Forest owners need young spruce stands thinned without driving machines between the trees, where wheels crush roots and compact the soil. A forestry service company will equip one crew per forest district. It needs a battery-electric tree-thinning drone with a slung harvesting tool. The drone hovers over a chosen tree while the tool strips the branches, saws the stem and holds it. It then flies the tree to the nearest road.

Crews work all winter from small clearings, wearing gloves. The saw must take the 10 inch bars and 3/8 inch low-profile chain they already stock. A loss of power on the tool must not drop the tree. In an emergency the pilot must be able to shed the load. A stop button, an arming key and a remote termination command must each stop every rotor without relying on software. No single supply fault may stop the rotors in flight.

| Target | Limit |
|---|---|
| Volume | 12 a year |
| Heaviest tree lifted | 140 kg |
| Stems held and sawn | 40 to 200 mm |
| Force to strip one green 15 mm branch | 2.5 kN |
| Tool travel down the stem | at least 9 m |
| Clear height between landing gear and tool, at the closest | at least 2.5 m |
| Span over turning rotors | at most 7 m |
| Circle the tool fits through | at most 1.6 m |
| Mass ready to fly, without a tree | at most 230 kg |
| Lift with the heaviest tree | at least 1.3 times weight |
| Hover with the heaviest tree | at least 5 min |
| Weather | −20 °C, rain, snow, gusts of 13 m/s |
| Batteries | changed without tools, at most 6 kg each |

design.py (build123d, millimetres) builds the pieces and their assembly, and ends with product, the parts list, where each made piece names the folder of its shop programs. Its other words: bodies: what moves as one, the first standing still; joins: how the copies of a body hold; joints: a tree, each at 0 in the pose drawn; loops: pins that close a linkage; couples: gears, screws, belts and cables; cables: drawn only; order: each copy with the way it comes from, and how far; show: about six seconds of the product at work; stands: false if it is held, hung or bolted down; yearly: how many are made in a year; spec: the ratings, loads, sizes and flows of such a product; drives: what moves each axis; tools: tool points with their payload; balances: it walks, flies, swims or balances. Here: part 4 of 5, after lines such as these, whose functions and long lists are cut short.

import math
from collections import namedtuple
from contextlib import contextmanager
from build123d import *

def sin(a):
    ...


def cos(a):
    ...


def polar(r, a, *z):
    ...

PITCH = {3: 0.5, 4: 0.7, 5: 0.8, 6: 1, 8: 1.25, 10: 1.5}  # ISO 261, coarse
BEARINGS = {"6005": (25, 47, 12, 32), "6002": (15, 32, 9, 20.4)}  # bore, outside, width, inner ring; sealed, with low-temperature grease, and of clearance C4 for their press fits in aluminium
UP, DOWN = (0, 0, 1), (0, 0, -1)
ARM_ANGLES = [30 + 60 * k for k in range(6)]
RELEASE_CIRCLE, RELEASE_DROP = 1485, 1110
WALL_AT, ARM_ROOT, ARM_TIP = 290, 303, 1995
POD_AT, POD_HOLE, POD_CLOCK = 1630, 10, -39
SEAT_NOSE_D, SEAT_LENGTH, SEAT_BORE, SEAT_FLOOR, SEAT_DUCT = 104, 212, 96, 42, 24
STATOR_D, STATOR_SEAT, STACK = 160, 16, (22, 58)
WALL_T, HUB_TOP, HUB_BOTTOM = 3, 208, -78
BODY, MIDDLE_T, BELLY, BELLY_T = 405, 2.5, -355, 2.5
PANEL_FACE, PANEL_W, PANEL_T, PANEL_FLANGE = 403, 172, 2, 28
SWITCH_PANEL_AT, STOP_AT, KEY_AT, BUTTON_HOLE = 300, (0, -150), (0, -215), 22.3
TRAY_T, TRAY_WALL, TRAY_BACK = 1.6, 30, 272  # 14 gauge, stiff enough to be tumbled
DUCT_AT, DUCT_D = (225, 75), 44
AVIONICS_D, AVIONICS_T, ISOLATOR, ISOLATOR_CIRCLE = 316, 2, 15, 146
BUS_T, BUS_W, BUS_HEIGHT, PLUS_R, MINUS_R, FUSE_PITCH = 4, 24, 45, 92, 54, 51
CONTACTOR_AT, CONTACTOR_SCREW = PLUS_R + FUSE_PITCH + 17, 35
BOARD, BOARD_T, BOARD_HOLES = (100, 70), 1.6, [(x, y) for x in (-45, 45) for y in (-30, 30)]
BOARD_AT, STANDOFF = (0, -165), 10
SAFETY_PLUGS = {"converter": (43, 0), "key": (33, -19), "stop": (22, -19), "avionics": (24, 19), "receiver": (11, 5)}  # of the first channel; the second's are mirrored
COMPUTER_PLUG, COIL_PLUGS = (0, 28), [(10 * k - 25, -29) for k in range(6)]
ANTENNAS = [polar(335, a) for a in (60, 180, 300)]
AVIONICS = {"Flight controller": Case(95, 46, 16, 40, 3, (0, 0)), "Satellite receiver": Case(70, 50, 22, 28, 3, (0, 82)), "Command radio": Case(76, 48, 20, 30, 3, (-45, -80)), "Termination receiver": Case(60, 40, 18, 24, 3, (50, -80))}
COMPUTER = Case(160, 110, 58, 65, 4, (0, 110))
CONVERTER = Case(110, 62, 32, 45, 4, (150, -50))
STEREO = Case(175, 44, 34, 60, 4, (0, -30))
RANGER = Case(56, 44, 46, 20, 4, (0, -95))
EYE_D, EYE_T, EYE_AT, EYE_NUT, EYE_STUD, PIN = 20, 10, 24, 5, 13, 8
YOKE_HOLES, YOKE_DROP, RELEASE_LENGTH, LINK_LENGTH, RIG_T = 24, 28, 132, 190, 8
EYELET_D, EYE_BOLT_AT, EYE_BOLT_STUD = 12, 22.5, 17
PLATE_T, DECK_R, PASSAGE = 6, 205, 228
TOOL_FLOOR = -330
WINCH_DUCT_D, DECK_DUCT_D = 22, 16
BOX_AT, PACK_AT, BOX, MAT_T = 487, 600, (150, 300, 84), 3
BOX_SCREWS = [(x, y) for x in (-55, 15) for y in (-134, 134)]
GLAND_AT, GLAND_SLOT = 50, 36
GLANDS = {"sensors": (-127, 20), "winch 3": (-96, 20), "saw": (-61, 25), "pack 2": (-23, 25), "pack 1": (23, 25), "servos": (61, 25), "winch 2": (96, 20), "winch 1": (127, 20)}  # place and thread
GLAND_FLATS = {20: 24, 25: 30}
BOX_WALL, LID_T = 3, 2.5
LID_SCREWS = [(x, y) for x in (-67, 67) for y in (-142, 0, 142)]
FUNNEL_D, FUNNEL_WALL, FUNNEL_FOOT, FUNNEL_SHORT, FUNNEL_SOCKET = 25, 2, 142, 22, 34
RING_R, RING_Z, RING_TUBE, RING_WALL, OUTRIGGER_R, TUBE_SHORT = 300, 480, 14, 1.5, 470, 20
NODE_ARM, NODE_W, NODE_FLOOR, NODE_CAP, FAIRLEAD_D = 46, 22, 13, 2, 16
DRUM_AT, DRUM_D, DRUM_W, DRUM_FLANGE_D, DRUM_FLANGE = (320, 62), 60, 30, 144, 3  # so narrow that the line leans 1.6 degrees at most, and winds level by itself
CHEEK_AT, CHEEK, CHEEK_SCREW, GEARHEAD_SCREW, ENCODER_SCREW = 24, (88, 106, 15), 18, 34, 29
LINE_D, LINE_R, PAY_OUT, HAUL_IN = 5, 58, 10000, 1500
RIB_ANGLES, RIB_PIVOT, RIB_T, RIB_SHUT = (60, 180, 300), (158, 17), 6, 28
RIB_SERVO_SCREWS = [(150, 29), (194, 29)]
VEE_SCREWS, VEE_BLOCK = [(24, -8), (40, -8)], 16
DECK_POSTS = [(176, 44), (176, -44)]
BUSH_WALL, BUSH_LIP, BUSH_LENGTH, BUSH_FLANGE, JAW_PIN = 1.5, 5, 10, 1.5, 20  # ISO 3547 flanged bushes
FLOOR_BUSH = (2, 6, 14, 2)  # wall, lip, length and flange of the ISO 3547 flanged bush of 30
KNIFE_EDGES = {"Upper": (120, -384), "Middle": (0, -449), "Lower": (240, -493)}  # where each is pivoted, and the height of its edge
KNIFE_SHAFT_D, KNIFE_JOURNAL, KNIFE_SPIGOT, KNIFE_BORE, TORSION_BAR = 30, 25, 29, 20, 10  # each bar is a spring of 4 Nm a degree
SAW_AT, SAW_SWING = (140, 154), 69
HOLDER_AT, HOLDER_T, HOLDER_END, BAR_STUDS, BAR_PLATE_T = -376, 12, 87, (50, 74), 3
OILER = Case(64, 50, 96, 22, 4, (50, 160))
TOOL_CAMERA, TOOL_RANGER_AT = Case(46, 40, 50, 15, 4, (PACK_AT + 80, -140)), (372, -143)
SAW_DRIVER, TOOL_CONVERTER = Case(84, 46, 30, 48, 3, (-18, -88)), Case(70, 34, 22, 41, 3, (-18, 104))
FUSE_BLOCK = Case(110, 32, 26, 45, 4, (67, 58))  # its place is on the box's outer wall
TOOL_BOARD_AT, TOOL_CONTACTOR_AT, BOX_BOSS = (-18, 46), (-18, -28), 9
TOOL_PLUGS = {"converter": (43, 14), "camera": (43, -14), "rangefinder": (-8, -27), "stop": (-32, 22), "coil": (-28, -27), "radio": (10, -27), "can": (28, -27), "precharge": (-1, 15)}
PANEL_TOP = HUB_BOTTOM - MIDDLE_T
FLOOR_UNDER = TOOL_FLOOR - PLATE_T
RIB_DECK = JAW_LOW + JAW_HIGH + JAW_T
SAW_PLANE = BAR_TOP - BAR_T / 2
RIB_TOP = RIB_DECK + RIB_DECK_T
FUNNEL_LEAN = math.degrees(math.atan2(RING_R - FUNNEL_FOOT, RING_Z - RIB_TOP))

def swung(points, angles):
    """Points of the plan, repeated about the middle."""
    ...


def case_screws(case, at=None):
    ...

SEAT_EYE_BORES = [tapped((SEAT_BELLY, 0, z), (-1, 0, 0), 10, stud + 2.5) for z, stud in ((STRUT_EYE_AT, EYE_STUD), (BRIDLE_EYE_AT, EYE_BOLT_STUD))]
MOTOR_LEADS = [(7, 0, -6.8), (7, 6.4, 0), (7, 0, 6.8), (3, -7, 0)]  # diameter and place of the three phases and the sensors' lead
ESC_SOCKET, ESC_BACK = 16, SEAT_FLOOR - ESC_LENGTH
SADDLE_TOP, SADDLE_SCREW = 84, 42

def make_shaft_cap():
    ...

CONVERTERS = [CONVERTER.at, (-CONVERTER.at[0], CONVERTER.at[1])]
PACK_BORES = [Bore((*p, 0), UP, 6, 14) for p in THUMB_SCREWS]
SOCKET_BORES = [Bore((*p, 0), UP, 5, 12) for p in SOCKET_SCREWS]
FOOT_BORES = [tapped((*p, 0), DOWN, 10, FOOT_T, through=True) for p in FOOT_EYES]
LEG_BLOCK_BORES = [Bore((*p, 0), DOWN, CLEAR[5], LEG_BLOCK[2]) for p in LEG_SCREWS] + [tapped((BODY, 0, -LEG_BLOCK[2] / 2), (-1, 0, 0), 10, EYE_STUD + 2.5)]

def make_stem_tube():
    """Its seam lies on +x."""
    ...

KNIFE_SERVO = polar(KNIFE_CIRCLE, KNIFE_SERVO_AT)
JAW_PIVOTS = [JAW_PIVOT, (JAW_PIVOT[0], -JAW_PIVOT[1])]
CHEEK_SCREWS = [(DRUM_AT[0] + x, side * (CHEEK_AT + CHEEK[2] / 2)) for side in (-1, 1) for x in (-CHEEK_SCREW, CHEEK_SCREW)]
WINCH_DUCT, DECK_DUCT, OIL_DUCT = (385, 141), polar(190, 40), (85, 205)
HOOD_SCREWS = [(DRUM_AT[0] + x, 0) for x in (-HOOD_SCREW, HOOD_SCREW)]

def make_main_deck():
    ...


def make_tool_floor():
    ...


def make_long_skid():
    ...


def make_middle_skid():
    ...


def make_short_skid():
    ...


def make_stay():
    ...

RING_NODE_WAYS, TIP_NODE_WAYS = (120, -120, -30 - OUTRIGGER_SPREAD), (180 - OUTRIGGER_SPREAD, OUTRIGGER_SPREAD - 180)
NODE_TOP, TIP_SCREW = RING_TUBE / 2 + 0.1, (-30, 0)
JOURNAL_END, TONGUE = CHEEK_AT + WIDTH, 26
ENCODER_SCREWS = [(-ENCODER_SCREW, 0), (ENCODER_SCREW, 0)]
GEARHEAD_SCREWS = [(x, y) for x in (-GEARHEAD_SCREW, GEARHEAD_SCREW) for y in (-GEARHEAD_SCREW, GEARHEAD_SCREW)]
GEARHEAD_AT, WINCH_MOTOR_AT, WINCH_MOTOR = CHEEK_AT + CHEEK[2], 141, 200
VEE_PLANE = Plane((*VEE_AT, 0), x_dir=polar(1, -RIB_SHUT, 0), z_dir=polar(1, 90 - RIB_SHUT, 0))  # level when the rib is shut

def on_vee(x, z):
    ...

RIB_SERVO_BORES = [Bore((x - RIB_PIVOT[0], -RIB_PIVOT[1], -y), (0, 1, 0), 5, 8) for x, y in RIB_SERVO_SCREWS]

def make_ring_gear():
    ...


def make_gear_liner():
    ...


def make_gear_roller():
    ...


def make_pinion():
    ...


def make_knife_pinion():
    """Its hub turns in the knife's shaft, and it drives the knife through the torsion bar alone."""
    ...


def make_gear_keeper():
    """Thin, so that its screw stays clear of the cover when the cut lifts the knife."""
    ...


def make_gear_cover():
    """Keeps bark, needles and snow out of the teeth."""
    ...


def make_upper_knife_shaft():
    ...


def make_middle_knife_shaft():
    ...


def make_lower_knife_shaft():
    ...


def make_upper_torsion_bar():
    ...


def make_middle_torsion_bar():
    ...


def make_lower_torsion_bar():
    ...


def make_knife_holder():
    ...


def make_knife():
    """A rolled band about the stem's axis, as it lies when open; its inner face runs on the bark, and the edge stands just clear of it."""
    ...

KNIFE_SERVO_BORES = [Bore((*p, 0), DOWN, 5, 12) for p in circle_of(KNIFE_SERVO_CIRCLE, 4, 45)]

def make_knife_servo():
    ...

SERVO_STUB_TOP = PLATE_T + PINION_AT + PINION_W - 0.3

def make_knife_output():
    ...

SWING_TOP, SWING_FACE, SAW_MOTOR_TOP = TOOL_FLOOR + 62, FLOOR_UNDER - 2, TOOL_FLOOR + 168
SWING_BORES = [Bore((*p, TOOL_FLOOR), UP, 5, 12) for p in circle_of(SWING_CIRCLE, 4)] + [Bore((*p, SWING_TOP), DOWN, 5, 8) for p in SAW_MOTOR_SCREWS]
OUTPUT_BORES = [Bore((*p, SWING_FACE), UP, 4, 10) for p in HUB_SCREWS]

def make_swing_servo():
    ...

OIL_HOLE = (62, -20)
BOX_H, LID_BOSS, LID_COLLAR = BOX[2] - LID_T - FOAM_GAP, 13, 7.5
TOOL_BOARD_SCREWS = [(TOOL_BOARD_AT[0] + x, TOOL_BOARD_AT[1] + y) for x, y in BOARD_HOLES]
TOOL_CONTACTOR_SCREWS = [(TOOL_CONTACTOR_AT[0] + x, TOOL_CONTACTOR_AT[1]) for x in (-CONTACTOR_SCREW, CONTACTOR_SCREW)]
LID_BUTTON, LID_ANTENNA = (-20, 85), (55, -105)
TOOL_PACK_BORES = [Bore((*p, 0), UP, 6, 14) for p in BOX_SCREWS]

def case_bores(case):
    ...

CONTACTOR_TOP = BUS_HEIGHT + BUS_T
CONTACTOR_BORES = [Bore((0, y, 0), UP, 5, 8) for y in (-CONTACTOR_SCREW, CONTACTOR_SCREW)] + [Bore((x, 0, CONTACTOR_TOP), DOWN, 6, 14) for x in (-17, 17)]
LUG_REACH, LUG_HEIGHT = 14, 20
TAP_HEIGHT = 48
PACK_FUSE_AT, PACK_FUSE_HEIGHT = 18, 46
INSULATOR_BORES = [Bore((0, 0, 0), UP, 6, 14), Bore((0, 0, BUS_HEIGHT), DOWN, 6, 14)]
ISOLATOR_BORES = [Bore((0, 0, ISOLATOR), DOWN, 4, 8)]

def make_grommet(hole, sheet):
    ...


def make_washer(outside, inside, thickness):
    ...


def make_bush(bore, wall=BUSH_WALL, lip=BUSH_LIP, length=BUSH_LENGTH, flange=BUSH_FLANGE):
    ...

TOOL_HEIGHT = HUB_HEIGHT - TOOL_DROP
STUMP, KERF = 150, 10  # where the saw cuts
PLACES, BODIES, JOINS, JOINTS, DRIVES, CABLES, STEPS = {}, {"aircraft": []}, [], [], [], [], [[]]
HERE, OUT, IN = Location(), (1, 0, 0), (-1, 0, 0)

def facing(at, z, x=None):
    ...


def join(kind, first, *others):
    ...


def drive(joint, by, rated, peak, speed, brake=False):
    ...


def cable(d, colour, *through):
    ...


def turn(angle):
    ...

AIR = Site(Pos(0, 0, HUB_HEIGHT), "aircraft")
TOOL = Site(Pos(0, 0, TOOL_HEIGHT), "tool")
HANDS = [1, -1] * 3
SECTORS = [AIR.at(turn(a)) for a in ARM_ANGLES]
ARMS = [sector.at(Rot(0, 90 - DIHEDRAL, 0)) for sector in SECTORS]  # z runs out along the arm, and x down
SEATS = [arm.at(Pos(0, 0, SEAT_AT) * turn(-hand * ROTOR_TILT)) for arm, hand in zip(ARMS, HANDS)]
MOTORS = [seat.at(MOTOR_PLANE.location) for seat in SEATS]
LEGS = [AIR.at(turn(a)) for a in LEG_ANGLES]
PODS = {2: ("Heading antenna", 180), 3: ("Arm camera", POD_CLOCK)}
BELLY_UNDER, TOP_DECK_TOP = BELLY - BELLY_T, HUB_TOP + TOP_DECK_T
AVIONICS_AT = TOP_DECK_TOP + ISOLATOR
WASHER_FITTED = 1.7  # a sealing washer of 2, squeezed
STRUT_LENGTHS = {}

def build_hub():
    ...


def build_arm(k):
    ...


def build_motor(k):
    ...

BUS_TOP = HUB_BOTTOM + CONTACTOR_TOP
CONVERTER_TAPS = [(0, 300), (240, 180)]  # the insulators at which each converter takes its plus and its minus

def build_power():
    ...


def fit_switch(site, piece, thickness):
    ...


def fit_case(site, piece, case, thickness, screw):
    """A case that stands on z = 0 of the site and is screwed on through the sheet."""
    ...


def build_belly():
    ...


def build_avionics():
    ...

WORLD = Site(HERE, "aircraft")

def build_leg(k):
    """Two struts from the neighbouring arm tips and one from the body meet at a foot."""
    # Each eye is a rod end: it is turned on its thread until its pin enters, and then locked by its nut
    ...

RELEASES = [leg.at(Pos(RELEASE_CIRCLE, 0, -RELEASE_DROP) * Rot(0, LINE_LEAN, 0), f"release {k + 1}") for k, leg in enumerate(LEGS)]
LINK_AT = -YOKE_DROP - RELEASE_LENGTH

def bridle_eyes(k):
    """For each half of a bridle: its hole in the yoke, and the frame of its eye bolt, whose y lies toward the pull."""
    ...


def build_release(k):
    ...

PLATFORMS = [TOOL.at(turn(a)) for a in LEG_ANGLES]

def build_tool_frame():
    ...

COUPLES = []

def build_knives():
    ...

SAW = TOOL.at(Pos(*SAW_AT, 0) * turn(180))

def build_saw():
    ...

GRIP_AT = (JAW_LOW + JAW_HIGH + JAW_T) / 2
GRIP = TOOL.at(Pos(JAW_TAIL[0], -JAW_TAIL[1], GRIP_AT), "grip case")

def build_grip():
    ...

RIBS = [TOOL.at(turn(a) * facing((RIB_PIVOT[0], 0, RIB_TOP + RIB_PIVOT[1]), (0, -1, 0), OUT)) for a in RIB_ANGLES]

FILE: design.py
def build_crown():
    """The rib deck with its ribs, the funnel of six struts, the top ring and its outriggers."""
    TOOL.step([TOOL.put("Deck post", Pos(*p, 0)) for p in DECK_POSTS])
    corners, leaning = [TOOL.at(turn(a)) for a in ARM_ANGLES], Vector(sin(FUNNEL_LEAN), 0, cos(FUNNEL_LEAN))
    with TOOL.group("rib deck"):
        deck = TOOL.fit("Rib deck", Pos(0, 0, RIB_DECK))
        struts = [corner.fit("Funnel strut", Pos(FUNNEL_FOOT, 0, RIB_TOP) * Rot(0, FUNNEL_LEAN, 0)) for corner in corners]
        join("weld", deck, *struts)  # TIG
        for k, pivot in enumerate(RIBS):
            rib = pivot.at(body=f"rib {k + 1}")
            with pivot.group(rib.body, OUT, 120):
                by = pivot.step([pivot.put("Rib servo"), rib.put("Rib output")])
                rib.fit("Rib", Pos(0, 0, -RIB_T / 2))
                rib.fasten("Large washer M6", [(0, 0)], RIB_T / 2)
                rib.fasten("Button screw M6x12", [(0, 0)], RIB_T / 2 + 1.6)
                rib.at(VEE_PLANE.location).fit("Rib fork", travel=24)
                rib.fasten("Button screw M4x25", [on_vee(*p) for p in VEE_SCREWS], VEE_BLOCK / 2)
                rib.fasten("Lock nut M4", [on_vee(*p) for p in VEE_SCREWS], -VEE_BLOCK / 2, DOWN)
            pivot.hinge(rib.body, rib.body, (0, 0, -8), range=[-8, RIB_SHUT], after=WITHOUT_TREE)
            drive(rib.body, by, 12, 20, 120)
        TOOL.fasten("Button screw M5x12", swung(RIB_SERVO_SCREWS, RIB_ANGLES), RIB_DECK, DOWN)
    for x, y in JAW_PIVOTS + DECK_POSTS:
        TOOL.fasten("Cap screw M8x110", [(x, y)], -PLATE_T, DOWN, [(0, 0, -125), (2 * x, 0, 0) if x < 0 else (0, 7 * y, 0)])
        TOOL.fasten("Lock nut M8", [(x, y)], RIB_TOP, path=[(0, 0, 14), (x, y, 0)])
    corners = [corner.at(Pos(RING_R, 0, RING_Z)) for corner in corners]
    nodes = [corner.fit("Left ring node" if hand > 0 else "Right ring node", come=leaning, travel=50) for corner, hand in zip(corners, HANDS)]
    tips = [platform.at(Pos(OUTRIGGER_R, 0, RING_Z)) for platform in PLATFORMS]
    tip_nodes = [tip.fit("Tip node") for tip in tips]
    for k, (corner, hand) in enumerate(zip(corners, HANDS)):
        join("glue", struts[k], nodes[k])
        for piece, angle, other in (("Ring tube", RING_NODE_WAYS[0], nodes[(k + 1) % 6]), ("Outrigger", hand * RING_NODE_WAYS[2], tip_nodes[(k + 1) // 2 % 3])):
            join("glue", corner.fit(piece, facing(polar(TUBE_SHORT, angle, 0), polar(1, angle, 0))), nodes[k], other)
    for corner, hand in zip(corners, HANDS):
        corner.fit("Ring node cap", Pos(0, 0, NODE_TOP) if hand > 0 else Pos(0, 0, NODE_TOP + NODE_CAP) * Rot(180, 0, 0))
        corner.fasten("Tapping screw 4.2x13", [(0, 0)], NODE_TOP + NODE_CAP)
    for tip in tips:
        tip.fit("Fairlead", Pos(0, 0, 3 - NODE_FLOOR))
        tip.fit("Tip node cap", Pos(0, 0, NODE_TOP))
        tip.fasten("Tapping screw 4.2x13", [TIP_SCREW], NODE_TOP + NODE_CAP)


WINCHES = [platform.at(facing((DRUM_AT[0], 0, DRUM_AT[1]), (0, 1, 0), OUT)) for platform in PLATFORMS]
LINE_PER_DEGREE = math.radians(LINE_R)


def build_winch(k):
    winch, name = WINCHES[k], f"winch {k + 1}"
    spun = winch.at(body=name)
    with PLATFORMS[k].group(name, travel=30):
        drum = spun.fit("Drum")
        coil = spun.put("Line coil")
        STEPS[-1].append({"put": [coil], "in_place": "wound"})
        join("linked", coil, drum)
        for side in (-1, 1):
            cheek = winch.at(facing((0, 0, side * CHEEK_AT), (0, 0, side), (-side, 0, 0)))
            inner, outer = cheek.bearing("6005", HERE, name, None, UP, 50)
            join("press", drum, inner)
            join("press", cheek.fit("Winch cheek", travel=50), outer)
        join("glue", drum, spun.fit("Encoder magnet", Pos(0, 0, -JOURNAL_END), DOWN))
        free = winch.at(facing((0, 0, -GEARHEAD_AT), DOWN, OUT) * turn(180))
        free.fit("Drum encoder")
        free.fasten("Button screw M4x12", ENCODER_SCREWS, 3)
        by = winch.step([winch.put("Winch servo"), spun.put("Winch output")])
        winch.fasten("Cap screw M6x20", GEARHEAD_SCREWS, GEARHEAD_AT + 8)
    for side in (-1, 1):
        PLATFORMS[k].fasten("Cap screw M6x20", [(x, y) for x, y in CHEEK_SCREWS if y * side > 0], -PLATE_T, DOWN, [(0, 0, -26), (0, 180 * side, 0)])
    winch.fit("Drum hood", Rot(180, 0, 0), (0, -1, 0), 150)
    PLATFORMS[k].fasten("Tapping screw 4.2x16", HOOD_SCREWS, -PLATE_T, DOWN)
    winch.hinge(name, name, axis=DOWN)
    # It hoists at 0.73 m/s. To delimb, the clutch slips at 30 N of line pull, which keeps the line taut while the tool falls at up to 4 m/s.
    # By the drum's encoder and the tool's rangefinder it then ramps to 650 N, and stops the tool in 0.35 m: the aircraft feels no more than a lifted tree.
    drive(name, by, 122, 210, 720, True)
    COUPLES.append({"follows": "hoist", "drive": name, "ratio": LINE_PER_DEGREE, "drum": drum})


BOXES = [platform.at(Pos(at, 0, MAT_T)) for platform, at in zip(PLATFORMS, (BOX_AT, PACK_AT, PACK_AT))]


def build_boxes():
    box, shelf = BOXES[0], BOX_WALL + BOX_BOSS
    TOOL.step([site.put("Shock mat", Pos(0, 0, -MAT_T)) for site in BOXES])
    with box.group("control box"):
        box.fit("Control box")
        for m in GLAND_FLATS:
            places = [(GLAND_AT, y) for y, size in GLANDS.values() if size == m]
            box.fasten(f"Cable gland M{m}", places, 0, DOWN)
            box.fasten(f"Gland nut M{m}", places, BOX_WALL)
        wall = box.at(facing((BOX[0] / 2 - BOX_WALL, *FUSE_BLOCK.at), IN, (0, 1, 0)))
        wall.fit("Fuse block", come=[(0, 0, 10), (0, -50, 0)])
        wall.fasten("Sealing washer", case_screws(FUSE_BLOCK, (0, 0)), -BOX_WALL, DOWN, [(0, 0, -10)])
        wall.fasten("Button screw M4x16", case_screws(FUSE_BLOCK, (0, 0)), -BOX_WALL - WASHER_FITTED, DOWN)
        box.fit("Contactor", Pos(*TOOL_CONTACTOR_AT, BOX_WALL) * turn(90), travel=90)
        box.fasten("Button screw M5x10", TOOL_CONTACTOR_SCREWS, 0, DOWN)
        box.step([box.put(piece, Pos(*at, shelf)) for piece, at in (("Tool board", TOOL_BOARD_AT), ("Saw driver", SAW_DRIVER.at), ("Tool converter", TOOL_CONVERTER.at))], UP, 80)
        box.fasten("Tapping screw 2.9x9.5", TOOL_BOARD_SCREWS + case_screws(SAW_DRIVER) + case_screws(TOOL_CONVERTER), shelf + BOARD_T)
        terminal = box.at(Pos(TOOL_CONTACTOR_AT[0], TOOL_CONTACTOR_AT[1] + 17, BOX_WALL + CONTACTOR_TOP))
        terminal.fit("Terminal fuse", turn(150))
        terminal.fasten("Button screw M6x12", [(0, 0)], 2)
        box.fasten("Button screw M6x12", [(TOOL_CONTACTOR_AT[0], TOOL_CONTACTOR_AT[1] - 17)], BOX_WALL + CONTACTOR_TOP)  # clamps the lead to the fuse block
    TOOL.step([site.put("Tool pack") for site in BOXES[1:]])
    for site in BOXES:
        site.fasten("Cap screw M6x20" if site is box else "Thumb screw", BOX_SCREWS, -MAT_T - PLATE_T, DOWN)
    box.fasten("Lock nut M6", BOX_SCREWS, BOX_WALL, path=[(0, 0, BOX[2] + 20)])
    box.fit("Lid gasket", Pos(0, 0, BOX_H))
    with box.group("lid"):
        box.fit("Control lid", Pos(0, 0, BOX[2] - LID_T))
        fit_switch(box.at(Pos(*LID_BUTTON, BOX[2])), "Stop button", LID_T)
        box.fasten("Tool radio", [LID_ANTENNA], BOX[2])
        box.fasten("Thin nut M8", [LID_ANTENNA], BOX[2] - LID_T, DOWN)
    box.fasten("Tapping screw 4.2x13", LID_SCREWS, BOX[2])
    fit_case(PLATFORMS[2].at(facing((*TOOL_CAMERA.at, -PLATE_T), DOWN, (0, 1, 0))), "Tool camera", TOOL_CAMERA, PLATE_T, "Button screw M4x16")
    fit_case(TOOL.at(facing((*TOOL_RANGER_AT, -PLATE_T), DOWN, IN)), "Rangefinder", RANGER, PLATE_T, "Button screw M4x16")


HOIST, STROKE = TOOL_HEIGHT + SAW_PLANE - STUMP - KERF / 2, TOOL_HEIGHT + RING_Z + 100
lowered = lambda depth: {f"winch {k + 1}": depth / LINE_PER_DEGREE for k in range(3)}
AT_THE_STUMP = lowered(HOIST) | {"delimbing stroke": HOIST + STUMP + KERF}
WITHOUT_TREE = lowered(HOIST) | {"delimbing stroke": STROKE}

build_tool_frame()
build_knives()
build_saw()
build_grip()
build_crown()
for k in range(3):
    build_winch(k)
build_boxes()
TOOL.fit("Stem", travel=STROKE, body="stem")
build_hub()
for k in (0, 3, 1, 4, 2, 5):
    build_arm(k)
build_power()
build_belly()
for k in range(3):
    build_leg(k)
build_avionics()
for k in range(6):
    build_motor(k)
for k in range(3):
    build_release(k)

JOINTS.insert(0, {"name": "hoist", "type": "cord", "on": "aircraft", "moves": "tool", "at": AIR.point(0, 0, -RELEASE_DROP), "axis": DOWN, "range": [-HAUL_IN, PAY_OUT]})
JOINTS.append({"name": "delimbing stroke", "type": "slide", "on": "tool", "moves": "stem", "at": TOOL.point(0, 0, GRIP_AT), "axis": UP, "range": [0, STROKE], "comes_out": True, "holds_by": ["Jaw-1", "Stem-1"], "after": lowered(HOIST)})

# ================================================================ electrics
# Aircraft, 89 V (24 cells; 101 V charged, on parts for 150 V), 960 A at most: six packs feed the plus and minus busbars by 25 mm2 leads.
#   Each pack's lead is fused on the plus busbar. Each pack is also fused and managed inside, and switches on through its own precharge resistor once its pilot contact has mated; the sockets are touch-proof.
#   Rotor motors: plus busbar, 200 A fuse, contactor, 25 mm2 leads in the arm, 200 A controller (160 A at full thrust), three 16 mm2 phases; Hall sensors on a lead of their own.
#   Each controller has its own throttle lead from the flight controller. The leads take a turn in the arm, so that the seat can be drawn out to unplug them.
#   12 V, 2 x 8 A: two converters, each on a 5 A fused tap and the minus busbar, feed the two channels of the safety board.
#   Each channel has a fused outlet to the flight controller, which feeds the command radio and the satellite receiver.
#   Each also feeds the termination receiver, ahead of the switches and through a fuse and diode on the board, by a lead that holds the channel's relay loop too. The computer, with its cameras and rangefinder, has a fused outlet of the first alone.
#   Each channel runs through its own pole of the key switch, the stop button and the termination receiver, and either holds the six contactors (12 V, 0.2 A and a fuse each).
#   Any of those three switches cuts all rotors. No chip or transistor lies in the coils' circuit; the board's controller only reports on CAN.
#   Data: the computer has an Ethernet lead to the flight controller and one to the video radio. Antennas: command radio, termination receiver and the computer's modem have a stub each,
#   and the heading antenna goes to the satellite receiver. Each line release has its own cell and radio.
# Tool, 48 V, 120 A at most, as saw and winches never work together: two packs, each switched and fused inside, feed the contactor and the fuse block's minus bar by 16 mm2 leads.
#   The lid's stop button opens the coils of the contactor and of the precharge relay.
#   Precharge: from the 5 A fuse, by a relay and 33 ohms on the tool board, backward through a 15 A way of the fuse block. The contactor closes once the drivers report a charged bus on CAN.
#   Winch servos (30 A each, fused at 40; driver, clutch and spring brake inside): a cable of 2 x 6 mm2 and CAN each, and a lead to the drum's encoder.
#   Saw motor (65 A, 135 A for a moment, fused at 80): three 16 mm2 phases from the saw driver.
#   Rib servos and grip actuator (14 A), and knife servo, swing servo and oiler (11 A): two cables of 2 x 2.5 mm2 and CAN, each fused at 15 and looped from plug to plug.
#   12 V, 3 A: the tool converter, on a 5 A fuse ahead of the contactor, feeds the tool board, which drives the contactor's coil and links radio, camera, rangefinder and CAN (250 kbit/s).
#   The camera sends its video by its own transmitter.
# Without power the winches brake and the grip stays shut.
RED, BLACK, ORANGE, GREY = "red rubber", "black rubber", "orange rubber", "grey rubber"
BOARD_TOP, LUG_TOP = BELLY_UNDER + STANDOFF + BOARD_T, BUS_TOP + LUG_HEIGHT


def harness(d, colours, *through):
    """Single leads that run side by side along one way."""
    ways = [p[2] if len(p) > 2 else (through[min(k + 1, len(through) - 1)][1] - through[max(k - 1, 0)][1]).normalized() for k, p in enumerate(through)]
    across, leads = Vector(0, 1, 0), [[] for _ in colours]
    for (body, at, *heading), way in zip(through, ways):
        across = (across - way * across.dot(way)).normalized()
        for k, lead in enumerate(leads):
            a = 360 * k / len(leads)
            lead.append([body, at + (across * cos(a) + way.cross(across) * sin(a)) * (d + 0.4) / 2 / sin(180 / len(leads)), *heading])
    for colour, lead in zip(colours, leads):
        cable(d, colour, *lead)


def board_plug(x, y, heading=UP):
    return AIR.via(BOARD_AT[0] + x, BOARD_AT[1] + y, BOARD_TOP + 6, heading)


def channel_plug(name, k, heading=UP):
    x, y = SAFETY_PLUGS[name]
    return board_plug(x * (1 - 2 * k), y, heading)


def up_the_middle(r, angle):
    return [AIR.via(*polar(r, angle, z), UP) for z in (PANEL_TOP - 60, BUS_TOP + 30)]


def along_the_arm(arm, angle):
    """From the root, with one slack turn."""
    return [arm.via(*polar(24, angle, WALL_AT), UP)] + [arm.via(*polar(68, angle + 90 * k, 520 + 100 * k)) for k in range(5)] + [arm.via(*polar(20, angle, 1500), UP)]


def computer_socket(x, way, dz=0):
    return AIR.via(COMPUTER.at[0] + x, COMPUTER.at[1] + COMPUTER.w / 2 - 4, BELLY + COMPUTER.h / 2 + dz, (0, way, 0))


def avionics_socket(name, x):
    """The last points of a lead that comes down into this unit's socket."""
    case, level = AVIONICS[name], AVIONICS_AT + AVIONICS_T
    x, y = case.at[0] + x, case.at[1] + case.w / 2
    return [AIR.via(x, y + 13, level + case.h + 12), AIR.via(x, y - 4, level + case.h / 2, (0, -1, 0))]


def up_the_tray(x, y):
    """Through one of the two slots in the avionics tray."""
    return [AIR.via(0.8 * x, 0.8 * y, 140), AIR.via(x, y, AVIONICS_AT, UP), AIR.via(0.85 * x, 0.85 * y, AVIONICS_AT + 45)]


def backward(points):
    return [[body, at, *[-heading for heading in rest]] for body, at, *rest in points[::-1]]


def wire_aircraft():
    for k, (sector, arm, seat, motor) in enumerate(zip(SECTORS, ARMS, SEATS, MOTORS)):
        for colour, side, over, lug in ((RED, -1, (150, 45, 85), (PLUS_R, PACK_FUSE_AT, BUS_TOP + 2 + PACK_FUSE_HEIGHT)), (BLACK, 1, (125, 60, 95), (MINUS_R - LUG_REACH, 0, LUG_TOP))):
            duct = (DUCT_AT[0], DUCT_AT[1] + 8 * side)
            cable(10, colour, sector.via(TRAY_BACK + 6, 14 * side, BELLY + 28, IN), sector.via(DUCT_AT[0] + 6, 14 * side + 15, BELLY + 85), sector.via(*duct, PANEL_TOP - 50, UP), sector.via(*duct, HUB_BOTTOM + 30, UP), sector.via(*over), sector.via(*lug, DOWN))
        for colour, y, lug in ((RED, 16, (CONTACTOR_AT + 17 + LUG_REACH, 0, LUG_TOP)), (BLACK, -16, (MINUS_R + LUG_REACH, 0, LUG_TOP + 2))):
            cable(10, colour, sector.via(*lug, UP), *along_the_arm(arm, math.copysign(90, y)), seat.via(0, y, ESC_BACK - 12, UP))
        side, lane = (1 if cos(ARM_ANGLES[k] + 1) > 0 else -1), (1, 2, 1, 0, 2, 0)[k]
        feed = up_the_tray(side * (86 + 8 * lane), 22 * sin(ARM_ANGLES[k])) + avionics_socket("Flight controller", side * (3 + 4 * lane))
        cable(3, GREY, *backward(feed), sector.via(150, 0, 115), *along_the_arm(arm, 180)[:-1], arm.via(20, 0, 1500, UP), seat.via(20, 0, ESC_BACK - 8, UP))  # throttle
        cable(3, GREY, board_plug(*COIL_PLUGS[k]), *up_the_middle(14, ARM_ANGLES[k] - 30), sector.via(90, -45, 40), sector.via(CONTACTOR_AT, -24, BUS_TOP - 5, DOWN))
        for (d, x, y), colour in zip(MOTOR_LEADS, (ORANGE, ORANGE, ORANGE, GREY)):
            cable(d, colour, seat.via(x, y, SEAT_FLOOR + ESC_SOCKET - 4, UP), motor.via(-67 + x, 2.3 * y, STACK[0] - 8, (0.2, 0, 1)))
        if k in PODS:
            name, clock = PODS[k]
            side = arm.at(turn(clock))
            start = [computer_socket(5, 1), AIR.via(5, 185, BELLY + 85), *up_the_middle(7, 180)] if name == "Arm camera" else backward(up_the_tray(-95, 55) + [AIR.via(-45, 122, AVIONICS_AT + 45)] + avionics_socket("Satellite receiver", -10))
            cable(4, GREY, *start, sector.via(130, 15, 130), arm.via(-40, 0, WALL_AT, UP), arm.via(0, 0, 600, UP), arm.via(0, 0, 950, UP), side.via(40, 0, POD_AT - 300, UP), side.via(62, 0, POD_AT, OUT), side.via(SADDLE_TOP, 0, POD_AT, OUT))
    panel = AIR.at(turn(SWITCH_PANEL_AT))
    for k, (x, y) in enumerate(CONVERTERS):
        way = 1 - 2 * k
        plus, minus = CONVERTER_TAPS[k]
        for colour, side, duct, angle, r, top in ((RED, 0, (7, 120 * k), plus, PLUS_R, TAP_HEIGHT), (BLACK, 12, (7 * k, 240), minus, MINUS_R, LUG_HEIGHT)):
            socket = x - side * way
            cable(4, colour, AIR.via(socket, y + CONVERTER.w / 2 - 4, BELLY + CONVERTER.h / 2, (0, 1, 0)), AIR.via(socket - 10 * way, y + 60, BELLY + 60), *up_the_middle(*duct), AIR.via(*polar(0.7 * r, angle, BUS_TOP + top + 45)), AIR.via(*polar(r + LUG_REACH, angle, BUS_TOP + top), DOWN))
        cable(4, BLACK, AIR.via(x + 15 * way, y + CONVERTER.w / 2 - 4, BELLY + CONVERTER.h / 2, (0, 1, 0)), AIR.via(x, y + 45, BELLY + 55), AIR.via(x - 50 * way, y - 50, BELLY + 65), channel_plug("converter", k, DOWN))
        cable(5, GREY, channel_plug("avionics", k), *up_the_middle(14, 330 - 120 * k), *up_the_tray(95 * way, -4), *avionics_socket("Flight controller", 21 * way))
        cable(4, GREY, channel_plug("receiver", k), *up_the_middle(7, 300 - 240 * k), *up_the_tray(82, 22 * k - 22), *avionics_socket("Termination receiver", 10 * k - 10))
        for name, at, over in (("key", KEY_AT, (280, -20, -240)), ("stop", STOP_AT, (270, -30, -190))):
            cable(3, GREY, channel_plug(name, k), panel.via(over[0], over[1] - 8 * k, over[2]), panel.via(PANEL_FACE - 36, at[0] + 4 * way, at[1], OUT))
    top = AVIONICS_AT + AVIONICS_T + AVIONICS["Flight controller"].h
    for name, x, spot in (("Satellite receiver", 10, (32, 12)), ("Command radio", 12, (-33, -12))):
        cable(4, GREY, AIR.via(*spot, top, UP), AIR.via(spot[0], 2.4 * spot[1] + 40 * (spot[1] > 0), top + 38), *avionics_socket(name, x))
    cable(5, GREY, board_plug(*COMPUTER_PLUG), AIR.via(40, -20, BELLY + 100), AIR.via(25, 190, BELLY + 75), computer_socket(25, -1))
    for x, angle, slot, name, socket in ((14, 30, (95, 45), "Flight controller", 16), (-14, 150, (-100, -18), "Command radio", 0)):  # Ethernet
        cable(4, GREY, computer_socket(x, 1), AIR.via(x, 188, BELLY + 90), *up_the_middle(14, angle), *up_the_tray(*slot), *avionics_socket(name, socket))
    for k, case in enumerate((STEREO, RANGER)):
        cable(4, GREY, AIR.via(*case.at, BELLY_UNDER, UP), AIR.via(*case.at, BELLY + 30, UP), AIR.via(-30 - 8 * k, 70, BELLY + 95), AIR.via(-28 - 8 * k, 190, BELLY + 70), computer_socket(-28 - 8 * k, -1))
    coaxial_ends = ([AIR.via(120, 215, BELLY + 125), AIR.via(34, 200, BELLY + 85), computer_socket(34, -1)],
                    [AIR.via(-120, 30, BELLY + 140), *up_the_middle(14, 90), *up_the_tray(-88, -22), *avionics_socket("Command radio", -12)],
                    [AIR.via(60, -110, BELLY + 140), *up_the_middle(14, 270), *up_the_tray(95, -22), *avionics_socket("Termination receiver", 10)])
    for (x, y), end in zip(ANTENNAS, coaxial_ends):
        cable(3, BLACK, AIR.via(x, y, BELLY_UNDER + 10, UP), AIR.via(0.85 * x, 0.85 * y, BELLY + 80), *end)


def round_the_tool(r, z, start, end):
    count = max(round(abs(end - start) / 25), 1)
    return [TOOL.via(*polar(r, start + (end - start) * k / count, z)) for k in range(count + 1)]


def wire_tool():
    x, mouth, inside = BOX_AT + GLAND_AT, MAT_T - 27, BOX_WALL + 6

    def leaving(gland, lane, z, aside=0):
        y = GLANDS[gland][0] + aside
        return [TOOL.via(x, y, MAT_T + inside, DOWN), TOOL.via(x, y, mouth, DOWN), TOOL.via(x - 45, (2 * y + lane) / 3, min(mouth - 40, z - 12)), TOOL.via(x - 125, lane, z - 8), TOOL.via(x - 250, lane, z)]

    def to_winch(platform):
        return [platform.via(*WINCH_DUCT, -16, UP), platform.via(WINCH_DUCT[0] + 10, WINCH_DUCT[1], 80, UP), platform.via(DRUM_AT[0] + 38, WINCH_MOTOR_AT, DRUM_AT[1] + 60, IN)]

    cable(11, BLACK, *leaving("winch 1", 141, -52)[:3], TOOL.via(x - 110, WINCH_DUCT[1], -60), *to_winch(TOOL))
    harness(7, [ORANGE] * 3, *leaving("saw", -20, -92)[:3], TOOL.via(415, 0, -84), TOOL.via(330, 5, -80), TOOL.via(265, 80, -98), TOOL.via(185, 152, -92), TOOL.via(*SAW_AT, SAW_MOTOR_TOP + 12, DOWN))
    for k, side in ((1, 1), (2, -1)):
        platform = PLATFORMS[k]
        cable(11, BLACK, *leaving(f"winch {k + 1}", 92 * side, -44), *round_the_tool(204, -44, 42 * side, 100 * side), platform.via(250, 35 if side > 0 else 95, -44), platform.via(335, 128, -56), *to_winch(platform))
        harness(7, [RED, BLACK], *leaving(f"pack {k}", 62 * side, -24), *round_the_tool(222, -24, 38 * side, 88 * side), platform.via(290, -62 * side, -24), platform.via(440, -60 * side, -30), BOXES[k].via(GLAND_AT - 50, -22 * side, -60), BOXES[k].via(GLAND_AT, 0, -22, UP))
    for platform in PLATFORMS:
        cable(4, BLACK, platform.via(DRUM_AT[0], -GEARHEAD_AT - 9, DRUM_AT[1] + 30, UP), platform.via(DRUM_AT[0] - 8, -32, DRUM_AT[1] + 84), platform.via(DRUM_AT[0] - 8, 50, DRUM_AT[1] + 88), platform.via(DRUM_AT[0], WINCH_MOTOR_AT - 28, DRUM_AT[1] + 80, (0, 1, 0)))
    camera = PLATFORMS[2]
    cable(5, BLACK, *leaving("sensors", -104, -20, 2.7), *round_the_tool(246, -20, -40, -90), camera.via(300, 0, -22), camera.via(375, -85, -22), camera.via(PACK_AT + 25, -104, -30), camera.via(TOOL_CAMERA.at[0] - 20, TOOL_CAMERA.at[1], -PLATE_T - TOOL_CAMERA.h / 2, OUT))
    cable(5, BLACK, *leaving("sensors", -150, -40, -2.7)[:3], TOOL.via(430, -112, -42), TOOL.via(TOOL_RANGER_AT[0] + 12, -104, -32), TOOL.via(TOOL_RANGER_AT[0], TOOL_RANGER_AT[1] + RANGER.w / 2 - 4, -PLATE_T - RANGER.h / 2, (0, -1, 0)))
    plug = lambda k, way: RIBS[k].via(54, 0, -42, (way, 0, 0))
    cable(8, BLACK, *leaving("servos", 78, -66, -4.2), TOOL.via(215, 102, -66), TOOL.via(*polar(198, 35, -50)), TOOL.via(*DECK_DUCT, -12, UP), TOOL.via(*DECK_DUCT, 6, UP), TOOL.via(*polar(222, 52, 48)), RIBS[0].via(84, -18, -46), plug(0, -1))
    for k in (0, 1):
        cable(8, BLACK, plug(k, 1), RIBS[k].via(84, 18, -66), *round_the_tool(232, RIB_TOP + 46, 100 + 120 * k, 165 + 120 * k), RIBS[k + 1].via(84, 14, -24), plug(k + 1, -1))
    cable(8, BLACK, plug(2, 1), RIBS[2].via(100, -6, -30), *round_the_tool(240, RIB_TOP + 22, 280, 230), GRIP.via(-41, 22, 64), GRIP.via(-41, 38, 30, DOWN))
    cable(8, BLACK, *leaving("servos", 90, -76, 4.2)[:4], TOOL.via(290, 135, -120), TOOL.via(160, 225, -190), TOOL.via(45, 195, -226), TOOL.via(*KNIFE_SERVO, -PLATE_T - 186, UP))
    cable(8, BLACK, TOOL.via(*KNIFE_SERVO, -PLATE_T - 186, DOWN), TOOL.via(10, 190, -232), TOOL.via(100, 236, -280), SAW.via(0, -50, TOOL_FLOOR + 30, (0, 1, 0)))
    cable(4, BLACK, SAW.via(0, -50, TOOL_FLOOR + 30, (0, -1, 0)), TOOL.via(100, 222, TOOL_FLOOR + 30), TOOL.via(OILER.at[0], OILER.at[1] + OILER.w / 2 - 4, TOOL_FLOOR + OILER.h / 2, (0, -1, 0)))
    arm = SAW.at(body="saw arm")
    cable(4, "clear", TOOL.via(OILER.at[0] + 22, OILER.at[1] + OILER.w / 2, TOOL_FLOOR + 20, (0, 1, 0)), TOOL.via(*OIL_DUCT, TOOL_FLOOR + 3, DOWN), TOOL.via(*OIL_DUCT, FLOOR_UNDER - 5, DOWN), TOOL.via(105, 228, -362), TOOL.via(150, 222, -364), TOOL.via(138, 192, -362), arm.via(OIL_HOLE[0] - 13, OIL_HOLE[1], HOLDER_AT + 9, OUT))  # chain oil
    box, shelf = BOXES[0], BOX_WALL + BOX_BOSS
    contactor = lambda side, dy=0: box.via(TOOL_CONTACTOR_AT[0] + 4, TOOL_CONTACTOR_AT[1] + 17 * side + dy, BOX_WALL + CONTACTOR_TOP + 4)
    board = lambda name, dx=0: box.via(*(Vector(TOOL_BOARD_AT) + Vector(TOOL_PLUGS[name]) + Vector(dx, 0, shelf + BOARD_T + 6)), DOWN)
    fuses = lambda y, dx=0: box.via(BOX[0] / 2 - BOX_WALL - FUSE_BLOCK.h / 2 + dx, y, FUSE_BLOCK.at[1] - FUSE_BLOCK.w / 2 + 2, UP)
    block_end = lambda z: box.via(BOX[0] / 2 - BOX_WALL - FUSE_BLOCK.h + 4, FUSE_BLOCK.at[0] - FUSE_BLOCK.l / 2, FUSE_BLOCK.at[1] + z, (0, 1, 0))
    block_face = lambda y, z=0: box.via(BOX[0] / 2 - BOX_WALL - FUSE_BLOCK.h, y, FUSE_BLOCK.at[1] + z, OUT)
    gland = lambda name, dy=0, dx=0: box.via(GLAND_AT + dx, GLANDS[name][0] + dy, inside, UP)
    driver = lambda x, dy=0: box.via(x, SAW_DRIVER.at[1] + dy, shelf + SAW_DRIVER.h, DOWN)
    converter = lambda x: box.via(x, TOOL_CONVERTER.at[1], shelf + TOOL_CONVERTER.h, DOWN)
    for name, dy, minus in (("pack 1", 4, [fuses(20, -5)]), ("pack 2", -4, [box.via(50, -14, 36), block_end(-10)])):
        cable(7, RED, gland(name, 3.7), box.via(30, GLANDS[name][0] / 2, 54), contactor(1, dy))
        cable(7, BLACK, gland(name, -3.7), *minus)
    cable(9, RED, contactor(-1), box.via(22, -36, 68), block_end(10))
    for name, d, dy, y in (("winch 1", 11, 0, 114), ("winch 2", 11, 0, 96), ("servos", 8, -4.2, 54), ("servos", 8, 4.2, 68)):
        cable(d, BLACK, gland(name, dy), fuses(y, -5))
    cable(11, BLACK, gland("winch 3"), box.via(56, -72, 48), box.via(50, -25, 58), block_end(0))
    for colour, dy, y in ((RED, 16, 34), (BLACK, 4, 48)):
        cable(7, colour, driver(-52 + dy, 8), box.via(-52 + dy, -58, 70), box.via(-30 + dy, y - 30, 73), block_face(y, 10))
    for k in range(3):
        dx, dy = polar(4.3, 120 * k + 90)
        cable(7, ORANGE, gland("saw", dy, dx), box.via(40 + 2 * dx, -66 + 2 * dy, 56), box.via(22 - 4 * k, -76 - 6 * k, 66), driver(2, 10 - 10 * k))
    for dy, name, over in ((2.7, "camera", (34, 4, 40)), (-2.7, "rangefinder", (20, 2, 30))):
        cable(5, BLACK, gland("sensors", dy), box.via(37, -102, 24 + dy), box.via(36, -42, 26 + 2 * dy), box.via(*over), board(name))
    fused = box.via(*(Vector(TOOL_CONTACTOR_AT) + Vector(0, 17) + Vector(polar(33, 150, BOX_WALL + CONTACTOR_TOP + 6))), polar(1, 150, 0))
    cable(3, RED, fused, box.via(-56, 50, 58), converter(-45))
    cable(3, RED, fused, box.via(-48, 36, 50), board("precharge", -2))
    cable(3, RED, *backward([board("precharge", 2)]), box.via(6, 60, 42), block_face(54, -10))
    cable(3, BLACK, converter(-25)[:2], box.via(10, 104, 56), block_face(104))
    cable(3, GREY, board("can")[:2], box.via(18, 50, 48), block_face(76))
    for end, name in ((box.via(5, TOOL_CONVERTER.at[1], shelf + TOOL_CONVERTER.h, UP), "converter"), (box.via(*LID_BUTTON, BOX[2] - 36, DOWN), "stop"), (box.via(TOOL_CONTACTOR_AT[0] - 22, TOOL_CONTACTOR_AT[1] + 10, BOX_WALL + CONTACTOR_TOP - 5, (-1, 0, 0.3)), "coil")):
        cable(3, GREY, end, board(name))
    cable(3, GREY, box.via(*LID_ANTENNA, BOX[2] - 10, DOWN), box.via(30, -50, 44), box.via(14, 0, 44), board("radio"))
    cable(3, GREY, box.via(20, SAW_DRIVER.at[1], shelf + SAW_DRIVER.h, UP), box.via(26, -50, 50), box.via(20, 0, 50), board("can"))


ROPE = "#8d9096 rubber"


def spliced_eye(site, hole, axis, toward, reach=17):
    """The loop at a line's end, through a hole of that axis; gives the throat of the splice."""
    hole, axis = site.point(*hole), site.way(axis)
    way = toward - hole
    way = (way - axis * way.dot(axis)).normalized()
    throat = [site.body, hole + way * 80]
    cable(LINE_D, ROPE, throat, [site.body, hole + (way + axis) * reach], [site.body, hole, -axis], [site.body, hole + (way - axis) * reach], throat)
    return throat

def rig_lines():
    """Bridles and lines are 5 mm high-modulus fibre."""
    for k, (hung, platform) in enumerate(zip(RELEASES, PLATFORMS)):
        for hole, bolt in bridle_eyes(k):
            upper = bolt.point(0, 0, EYE_BOLT_AT)
            pull = (hung.point(*hole) - upper).normalized()
            bearing = Vector(0, 0, EYE_BOLT_AT) + Vector(0, pull.dot(bolt.way((0, 1, 0))), pull.dot(bolt.way(UP))) * 9.5
            cable(LINE_D, ROPE, spliced_eye(bolt, bearing, OUT, hung.point(*hole), 13), spliced_eye(hung, hole, OUT, upper))
        eye, fairlead = LINK_AT - LINK_LENGTH, platform.via(OUTRIGGER_R, 0, RING_Z)
        cable(14, GREY, hung.via(0, 0, eye - 70), hung.via(0, 0, eye - 200))  # chafe sleeve over the splice
        cable(LINE_D, ROPE, spliced_eye(hung, (0, 0, eye), OUT, fairlead[1]), fairlead)
        cable(LINE_D, ROPE, fairlead, platform.via(DRUM_AT[0] + LINE_R + 2, 0, DRUM_AT[1] - 13))


wire_aircraft()
wire_tool()
rig_lines()

# ================================================================ pieces
AL, SHEET, HARD_AL, STAINLESS = "aluminium 6061-T6", "aluminium 5052-H32", "aluminium 7075-T6", "stainless steel 303"
CARBON, ANODISED, BARE, YELLOW, NYLON = "#16171a paint", "#222327 anodised", "aluminium", "#bdb51e paint", "#1d1d20 plastic"
MADE = {
    (SHEET, CARBON): ["Arm", "Hub wall", "Hub web", "Top deck", "Middle deck", "Belly deck", "Side panel", "Switch panel", "Saw guard"],
    (AL, CARBON): ["Main deck", "Tool floor", "Stay"],
    (AL, ANODISED): ["Root flange", "Motor seat", "Stator carrier", "Strut fork", "Foot", "Leg block", "Avionics tray", "Ring tube", "Outrigger", "Ring node cap", "Tip node cap", "Winch cheek", "Swing hub", "Bar holder", "Dome post"],
    (AL, "#55585e anodised"): ["Tip sleeve"],
    (AL, "#55585e paint"): ["Rib deck", "Funnel strut"],
    (AL, BARE): ["Deck post", "Bearing spacer", "Jaw sleeve", "Tail spacer"],
    (HARD_AL, ANODISED): ["Bell", "Clamp plate", "Yoke", "Line link", "Drum", "Ring gear", "Rib", "Long skid", "Middle skid", "Short skid"],
    (SHEET, BARE): ["Pack tray"],
    (SHEET, YELLOW): ["Stem tube"],
    (STAINLESS, "stainless steel"): ["Shaft cap", "Jaw post", "Tension nut"],
    ("stainless steel 304", "stainless steel"): ["Gear keeper"],
    ("alloy steel 42CrMo4", "zinc steel"): ["Rotor shaft", "Saw shaft", "Sprocket hub", "Pinion", "Knife pinion", "Link pin", "Strut eye"] + [f"{level} {piece}" for level in KNIFE_EDGES for piece in ("knife shaft", "torsion bar")],
    ("structural steel S355", "zinc steel"): ["Cross link", "Bar plate", "Sprocket cover"],
    ("structural steel S355", CARBON): ["Knife holder"],
    ("wear steel 450 HB", CARBON): ["Knife", "Jaw"],
    ("phosphor bronze", "bronze"): ["Gear roller"],
    ("copper", "red paint"): ["Plus busbar"],  # powder coated, but for the contact faces
    ("copper", CARBON): ["Minus busbar"],
    ("ASA", NYLON): ["Cuff"],
    ("ASA", "#a9adb8 plastic"): ["Dome"],
    ("PA12", NYLON): ["Saddle", "Left ring node", "Right ring node", "Tip node", "Gear cover", "Drum hood", "Rib fork", "Pack guide"],
    ("PA12", "#b4b7bf plastic"): ["Control box"],
    (SHEET, "#b4b7bf paint"): ["Control lid"],
    ("foam", BLACK): ["Dome seal", "Lid gasket"],  # closed-cell EPDM
    ("acetal (POM)", "white plastic"): ["Gear liner"],
    ("rubber EPDM", BLACK): ["Foot pad", "Shock mat"],
    ("FR4", "green plastic"): ["Safety board", "Tool board"],
}


def thread(male, d, pitch, start, end):
    return {"male": male, "d": d, "pitch": pitch, "from": start, "to": end}


def eye_threads(bores):
    return {"threads": [thread(False, 10, PITCH[10], b.at, Vector(b.at) + Vector(b.along) * b.thread) for b in bores if b.tap == 10]}


SCREWED_TOGETHER = {"Strut eye": {"threads": [thread(True, 10, PITCH[10], (0, 0, EYE_NUT), (0, 0, -EYE_STUD))]}, "Motor seat": eye_threads(SEAT_EYE_BORES), "Foot": eye_threads(FOOT_BORES), "Leg block": eye_threads(LEG_BLOCK_BORES)}


def bought(name, material, finish, grams, bores=(), studs=()):
    """bores are its tapped holes; studs are (diameter, pitch, from z, to z) of threads about z, inner ones with a negative diameter."""
    threads = [thread(False, b.d, PITCH[b.d], b.at, Vector(b.at) + Vector(b.along) * b.depth) for b in bores]
    threads += [thread(d > 0, abs(d), pitch, (0, 0, z0), (0, 0, z1)) for d, pitch, z0, z1 in studs]
    return {"bought": name, "material": material, "finish": finish, **({"grams": grams} if grams else {}), **({"threads": threads} if threads else {})}


MOTOR_KIT = "frameless outrunner motor kit 176 x 52, 89 V, 38 Nm continuous and 70 Nm peak, with Hall sensors"
WINCH_SERVO = "servo gear motor 48 V 1.2 kW (2.6 Nm, 6000 rpm at most), 50:1 bevel planetary, with spring-applied proportional clutch, spring brake, encoder and driver"
RIB_SERVO, KNIFE_SERVO_UNIT = "sealed geared servo 48 V 12 Nm, CAN", "servo gear motor 48 V 30 Nm, 156:1 planetary, with encoder and driver"
SWING_SERVO, SAW_MOTOR = "hollow shaft servo actuator 48 V 40 Nm, 100:1 strain wave, with brake and encoder", "sealed brushless motor 48 V 3 kW 9900 rpm"
GRIP_ACTUATOR = "self-locking linear actuator 48 V 4 kN, stroke 140, with encoder and limit switches"
BOUGHT = {
    "Stator": bought(MOTOR_KIT, "steel", "copper", 2200),
    "Magnet ring": bought(MOTOR_KIT, "steel", "steel", 1100),
    "Rotor CW": bought("carbon two-blade rotor 2000 mm, clockwise", "carbon fibre", CARBON, 1000),
    "Rotor CCW": bought("carbon two-blade rotor 2000 mm, anticlockwise", "carbon fibre", CARBON, 1000),
    "Motor controller": bought("field-oriented motor controller 150 V 200 A, on a cold plate, with soft start", "aluminium", ANODISED, 620),
    "Flight pack": bought("lithium battery pack 89 V 12 Ah 200 A in a hard case, heated, with protection, fuse, thermistor and precharge switch", "plastic", "#202125 plastic", 5200, PACK_BORES),
    "Pack socket": bought("touch-proof blind-mate battery socket 150 V 200 A, with pilot contact", "plastic", NYLON, 150, SOCKET_BORES),
    "Contactor": bought("sealed contactor 150 V 250 A, coil 12 V", "plastic", NYLON, 250, CONTACTOR_BORES),
    "Fuse": bought("bolt-down fuse 150 V 200 A", "copper", "white plastic", 20),
    "Fused tap": bought("bolt-on fuse holder M6 with fuse 150 V 5 A", "plastic", NYLON, 25),
    "Pack fuse": bought("bolt-on fuse holder M6 with fuse 150 V 200 A, for a 25 mm2 lead", "plastic", NYLON, 50),
    "Terminal fuse": bought("flat bolt-on fuse holder M6 with fuse 58 V 5 A", "plastic", NYLON, 15),
    "Fuse block": bought("sealed fuse block 60 V 200 A, six ways (3 x 40, 80 and 2 x 15 A), with minus bar and signal terminals", "plastic", NYLON, 190, case_bores(FUSE_BLOCK)),
    "Wave washer": {**bought("wave spring washer 46 x 40 x 0.5 for a 47 bearing, four waves, 4.2 high when free, 150 N at 2.9", "spring steel", "blackened steel", 0), "flexible": True},
    "Shaft plug": bought("ribbed plug for a 14 bore", "plastic", NYLON, 0),
    "Clinch nut M8": bought("self-clinching nut M8 for 3 mm sheet", "steel", "zinc steel", 0, studs=[(-8, 1.25, -1.4, 5.5)]),
    **{name: bought(f"roll-wrapped carbon tube 30 x 28, 120 GPa, cut to {length:.0f}", "carbon fibre", CARBON, round(0.141 * length)) for name, length in STRUT_LENGTHS.items()},
    "Cable lug": bought("angled cable lug 25 mm2 M6", "copper", "zinc steel", 12),
    "Insulator": bought("busbar insulator 22 x 45 M6", "plastic", "red plastic", 28, INSULATOR_BORES),
    "Hub grommet": bought("grommet 44 x 2", "rubber", BLACK, 0),
    "Winch grommet": bought("grommet 22 x 6", "rubber", BLACK, 0),
    "Deck grommet": bought("grommet 16 x 6", "rubber", BLACK, 0),
    "Isolator": bought("rubber isolator 15 x 15 M4, male and female", "rubber", BLACK, 6, ISOLATOR_BORES, [(4, 0.7, 0, -10)]),
    "Sealing washer": bought("EPDM sealing washer M4", "rubber", BLACK, 0),
    "Flight controller": bought("flight controller with three inertial units, barometer, compass and two supply inputs, 12 V 3 W", "plastic", "#e8701a plastic", 90, case_bores(AVIONICS["Flight controller"])),
    "Satellite receiver": bought("RTK satellite receiver with antenna and an input for a heading antenna, 12 V 1 W", "plastic", "white plastic", 70, case_bores(AVIONICS["Satellite receiver"])),
    "Command radio": bought("command and video radio, 12 V 6 W", "aluminium", BARE, 90, case_bores(AVIONICS["Command radio"])),
    "Termination receiver": bought("flight termination receiver with two normally closed relays and two supply inputs, 12 V 1 W", "plastic", "red plastic", 45, case_bores(AVIONICS["Termination receiver"])),
    "Vision computer": bought("sealed vision computer with mobile modem, 12 V 25 W", "aluminium", ANODISED, 950, case_bores(COMPUTER)),
    "Converter": bought("isolated converter 60-150 V to 12 V 8 A", "aluminium", BARE, 300, case_bores(CONVERTER)),
    "Stereo camera": bought("sealed stereo camera, 12 V 3 W", "aluminium", ANODISED, 260, case_bores(STEREO)),
    "Rangefinder": bought("laser rangefinder, 12 V 2 W", "plastic", NYLON, 110, case_bores(RANGER)),
    "Arm camera": bought("sealed pan and tilt camera, 12 V 4 W", "plastic", "#8f939b plastic", 280),
    "Heading antenna": bought("helical satellite antenna", "plastic", NYLON, 40),
    "Stub antenna": bought("stub antenna, M8 stud", "plastic", NYLON, 18, studs=[(8, 1.25, 0, -10)]),
    "Tool radio": bought("sealed puck radio, M8 stud, 12 V 1 W", "plastic", "#8f939b plastic", 20, studs=[(8, 1.25, 0, -10)]),
    "Stop button": bought("emergency stop button 22 mm, two poles, 24 V 3 A", "plastic", "red plastic", 35, studs=[(22, 1.5, 0, -12)]),
    "Key switch": bought("arming key switch 22 mm, two poles, 24 V 3 A", "steel", "steel", 45, studs=[(22, 1.5, 0, -12)]),
    "Switch nut": bought("panel nut M22x1.5", "plastic", NYLON, 0, studs=[(-22, 1.5, 0, 6)]),
    "Thumb screw": bought("knurled thumb screw DIN 464 M6x16, with locking patch", "steel", "blackened steel", 0, studs=[(6, 1, 0, -16)]),
    "Line release": bought("electric cargo release 10 kN with load cell, cell and radio", "aluminium", ANODISED, 720),
    "Line coil": bought("high-modulus fibre line 5 mm, 17 m, wound", "fabric", ROPE, 210),
    "Eye bolt": bought("swivel eye bolt M10, 4 kN in any direction", "steel", "zinc steel", 0, studs=[(10, 1.5, 0, -EYE_BOLT_STUD)]),
    "Eyelet": bought("flanged ceramic eyelet 12 x 7", "ceramic", "#3a3b40 plastic", 0),
    "Fairlead": bought("ceramic line guide 16 x 8", "ceramic", "white plastic", 0),
    "Winch servo": bought(WINCH_SERVO, "aluminium", ANODISED, 3650),
    "Drum encoder": bought("sealed magnetic multi-turn encoder, 5 V", "plastic", NYLON, 45),
    "Winch output": bought(WINCH_SERVO, "steel", "steel", 130),
    "Rib servo": bought(RIB_SERVO, "aluminium", ANODISED, 380, RIB_SERVO_BORES),
    "Rib output": bought(RIB_SERVO, "steel", "steel", 20, studs=[(-6, 1, RIB_T / 2 - 0.3, RIB_T / 2 - 13)]),
    "Knife servo": bought(KNIFE_SERVO_UNIT, "steel", ANODISED, 1400, KNIFE_SERVO_BORES),
    "Knife output": bought(KNIFE_SERVO_UNIT, "steel", "steel", 85, studs=[(-5, 0.8, SERVO_STUB_TOP, SERVO_STUB_TOP - 13)]),
    "Grip actuator": bought(GRIP_ACTUATOR, "aluminium", ANODISED, 1250),
    "Grip rod": bought(GRIP_ACTUATOR, "steel", "steel", 350),
    "Swing servo": bought(SWING_SERVO, "aluminium", ANODISED, 950, SWING_BORES),
    "Swing output": bought(SWING_SERVO, "steel", "steel", 180, OUTPUT_BORES),
    "Saw motor": bought(SAW_MOTOR, "aluminium", ANODISED, 1450),
    "Saw rotor": bought(SAW_MOTOR, "steel", "steel", 95),
    "Sprocket": bought("rim sprocket 3/8 inch low profile, 7 teeth, small 7-spline bore", "steel", "steel", 0),
    "Saw bar": bought("chain saw guide bar 10 inch (250 mm cut, 299 overall), 1.3 gauge", "steel", "#3a3b40 paint", 440),
    "Saw chain": bought("saw chain 3/8 inch low profile, 1.3 gauge, 40 drive links", "steel", "blackened steel", 140),
    "Chain oiler": bought("chain oil tank 0.25 l with dosing pump, 48 V 5 W", "plastic", NYLON, 330, case_bores(OILER)),
    "Oil fitting": bought("push-in elbow M5 for 4 mm hose", "brass", "steel", 0, studs=[(5, 0.8, 0, -5)]),
    "Tool pack": bought("sealed lithium battery pack 48 V 14 Ah 80 A in a hard case, heated, with switch, protection, fuse and thermistor", "plastic", "#b4b7bf plastic", 3900, TOOL_PACK_BORES),
    "Saw driver": bought("brushless motor driver 60 V 150 A, CAN", "aluminium", BARE, 260),
    "Tool converter": bought("converter 48 V to 12 V 3 A", "aluminium", BARE, 85),
    "Tool camera": bought("sealed camera with inertial unit and its own video transmitter, 12 V 5 W", "plastic", NYLON, 160, case_bores(TOOL_CAMERA)),
    **{f"Cable gland M{m}": bought(f"cable gland M{m}x1.5 with insert", "plastic", NYLON, 0, studs=[(m, 1.5, 0, -9)]) for m in GLAND_FLATS},
    **{f"Gland nut M{m}": bought(f"gland lock nut M{m}x1.5", "plastic", NYLON, 0, studs=[(-m, 1.5, 0, 5)]) for m in GLAND_FLATS},
    "Bush 20": bought("flanged PTFE-lined bush ISO 3547 20 x 23 x 11.5", "steel", "zinc steel", 0),
    "Bush 25": bought("flanged PTFE-lined bush ISO 3547 25 x 28 x 11.5", "steel", "zinc steel", 0),
    "Bush 30": bought("flanged PTFE-lined bush ISO 3547 30 x 34 x 16", "steel", "zinc steel", 0),
    "Clevis pin": bought("hardened clevis pin 10 x 45, grooved", "steel", "zinc steel", 0),
    "Rim washer": bought("washer ISO 7094 M6", "steel", "zinc steel", 0),
    "Large washer M5": bought("washer ISO 7093 M5", "steel", "zinc steel", 0),
    "Large washer M6": bought("washer ISO 7093 M6", "steel", "zinc steel", 0),
    "Stem": {**bought("young spruce, delimbed to its top", "spruce", "#3d3029 paint", 0), "prop": True},
}
STANDARD = {"Lock nut M4": "ISO10511 M4", "Lock nut M6": "ISO7040 M6", "Lock nut M8": "ISO7040 M8", "Thin nut M8": "ISO4035 M8", "Thin nut M10": "ISO4035 M10", "Nut M8": "ISO4032 M8", "Stud M8x32": "ROD M8x32", "Clinch nut M5": "CLINCH M5", "Standoff M3": "STANDOFF M3x10", "Encoder magnet": "MAGNET 8x3", "Dowel 5x24": "ISO2338 5x24", "E-clip": "DIN6799 8"}
STANDARD |= {f"Bearing {number} {part}": f"BEARING {number}" for number in BEARINGS for part in ("inner", "outer")}
SCREW_STANDARDS = {"Cap": "ISO4762", "Button": "ISO7380", "Countersunk": "ISO10642", "Tapping": "TAPPING"}
STANDARD |= {name: f"{SCREW_STANDARDS[name.split()[0]]} {name.split()[-1]}" for name in PLACES if name.split()[0] in SCREW_STANDARDS}


def copies(piece, shape):
    return [place * shape for place in PLACES[piece]]


def at_work(seconds, moves):
    at_work.clock += seconds
    return {"move": {f"rotor {k + 1}": 400 * at_work.clock for k in range(6)} | moves, "seconds": seconds, "steady": True}


at_work.clock = 0
RIB_ON_TOP, RIB_ON_STEM = 25, 24
ribs = lambda angle: {f"rib {k + 1}": angle for k in range(3)}

if __name__ == "__main__":
    assembly = Compound(children=[
        *copies("Main deck", make_main_deck()),  # Main deck
        *copies("Stem tube", make_stem_tube()),  # Stem tube
        *copies("Tool floor", make_tool_floor()),  # Tool floor
        *copies("Stay", make_stay()),  # Stay
        *copies("Bush 20", make_bush(JAW_PIN)),  # Bush 20
        *copies("Bush 25", make_bush(KNIFE_JOURNAL)),  # Bush 25
        *copies("Bush 30", make_bush(KNIFE_SHAFT_D, *FLOOR_BUSH)),  # Bush 30
        *copies("Winch grommet", make_grommet(WINCH_DUCT_D, PLATE_T)),  # Winch grommet
        *copies("Deck grommet", make_grommet(DECK_DUCT_D, PLATE_T)),  # Deck grommet
        *copies("Knife servo", make_knife_servo()),  # Knife servo
        *copies("Knife output", make_knife_output()),  # Knife output
        *copies("Gear roller", make_gear_roller()),  # Gear roller
        *copies("Gear liner", make_gear_liner()),  # Gear liner
        *copies("Ring gear", make_ring_gear()),  # Ring gear
        *copies("Pinion", make_pinion()),  # Pinion
        *copies("Knife pinion", make_knife_pinion()),  # Knife pinion
        *copies("Gear keeper", make_gear_keeper()),  # Gear keeper
        *copies("Upper knife shaft", make_upper_knife_shaft()),  # Upper knife shaft
        *copies("Knife holder", make_knife_holder()),  # Knife holder
        *copies("Knife", make_knife()),  # Knife
        *copies("Shaft cap", make_shaft_cap()),  # Shaft cap
        *copies("Middle knife shaft", make_middle_knife_shaft()),  # Middle knife shaft
        *copies("Lower knife shaft", make_lower_knife_shaft()),  # Lower knife shaft
        *copies("Upper torsion bar", make_upper_torsion_bar()),  # Upper torsion bar
        *copies("Middle torsion bar", make_middle_torsion_bar()),  # Middle torsion bar
        *copies("Lower torsion bar", make_lower_torsion_bar()),  # Lower torsion bar
        *copies("Large washer M5", make_washer(15, 5.3, 1.2)),  # Large washer M5
        *copies("Long skid", make_long_skid()),  # Long skid
        *copies("Middle skid", make_middle_skid()),  # Middle skid
        *copies("Short skid", make_short_skid()),  # Short skid
        *copies("Gear cover", make_gear_cover()),  # Gear cover
        *copies("Swing servo", make_swing_servo()),  # Swing servo
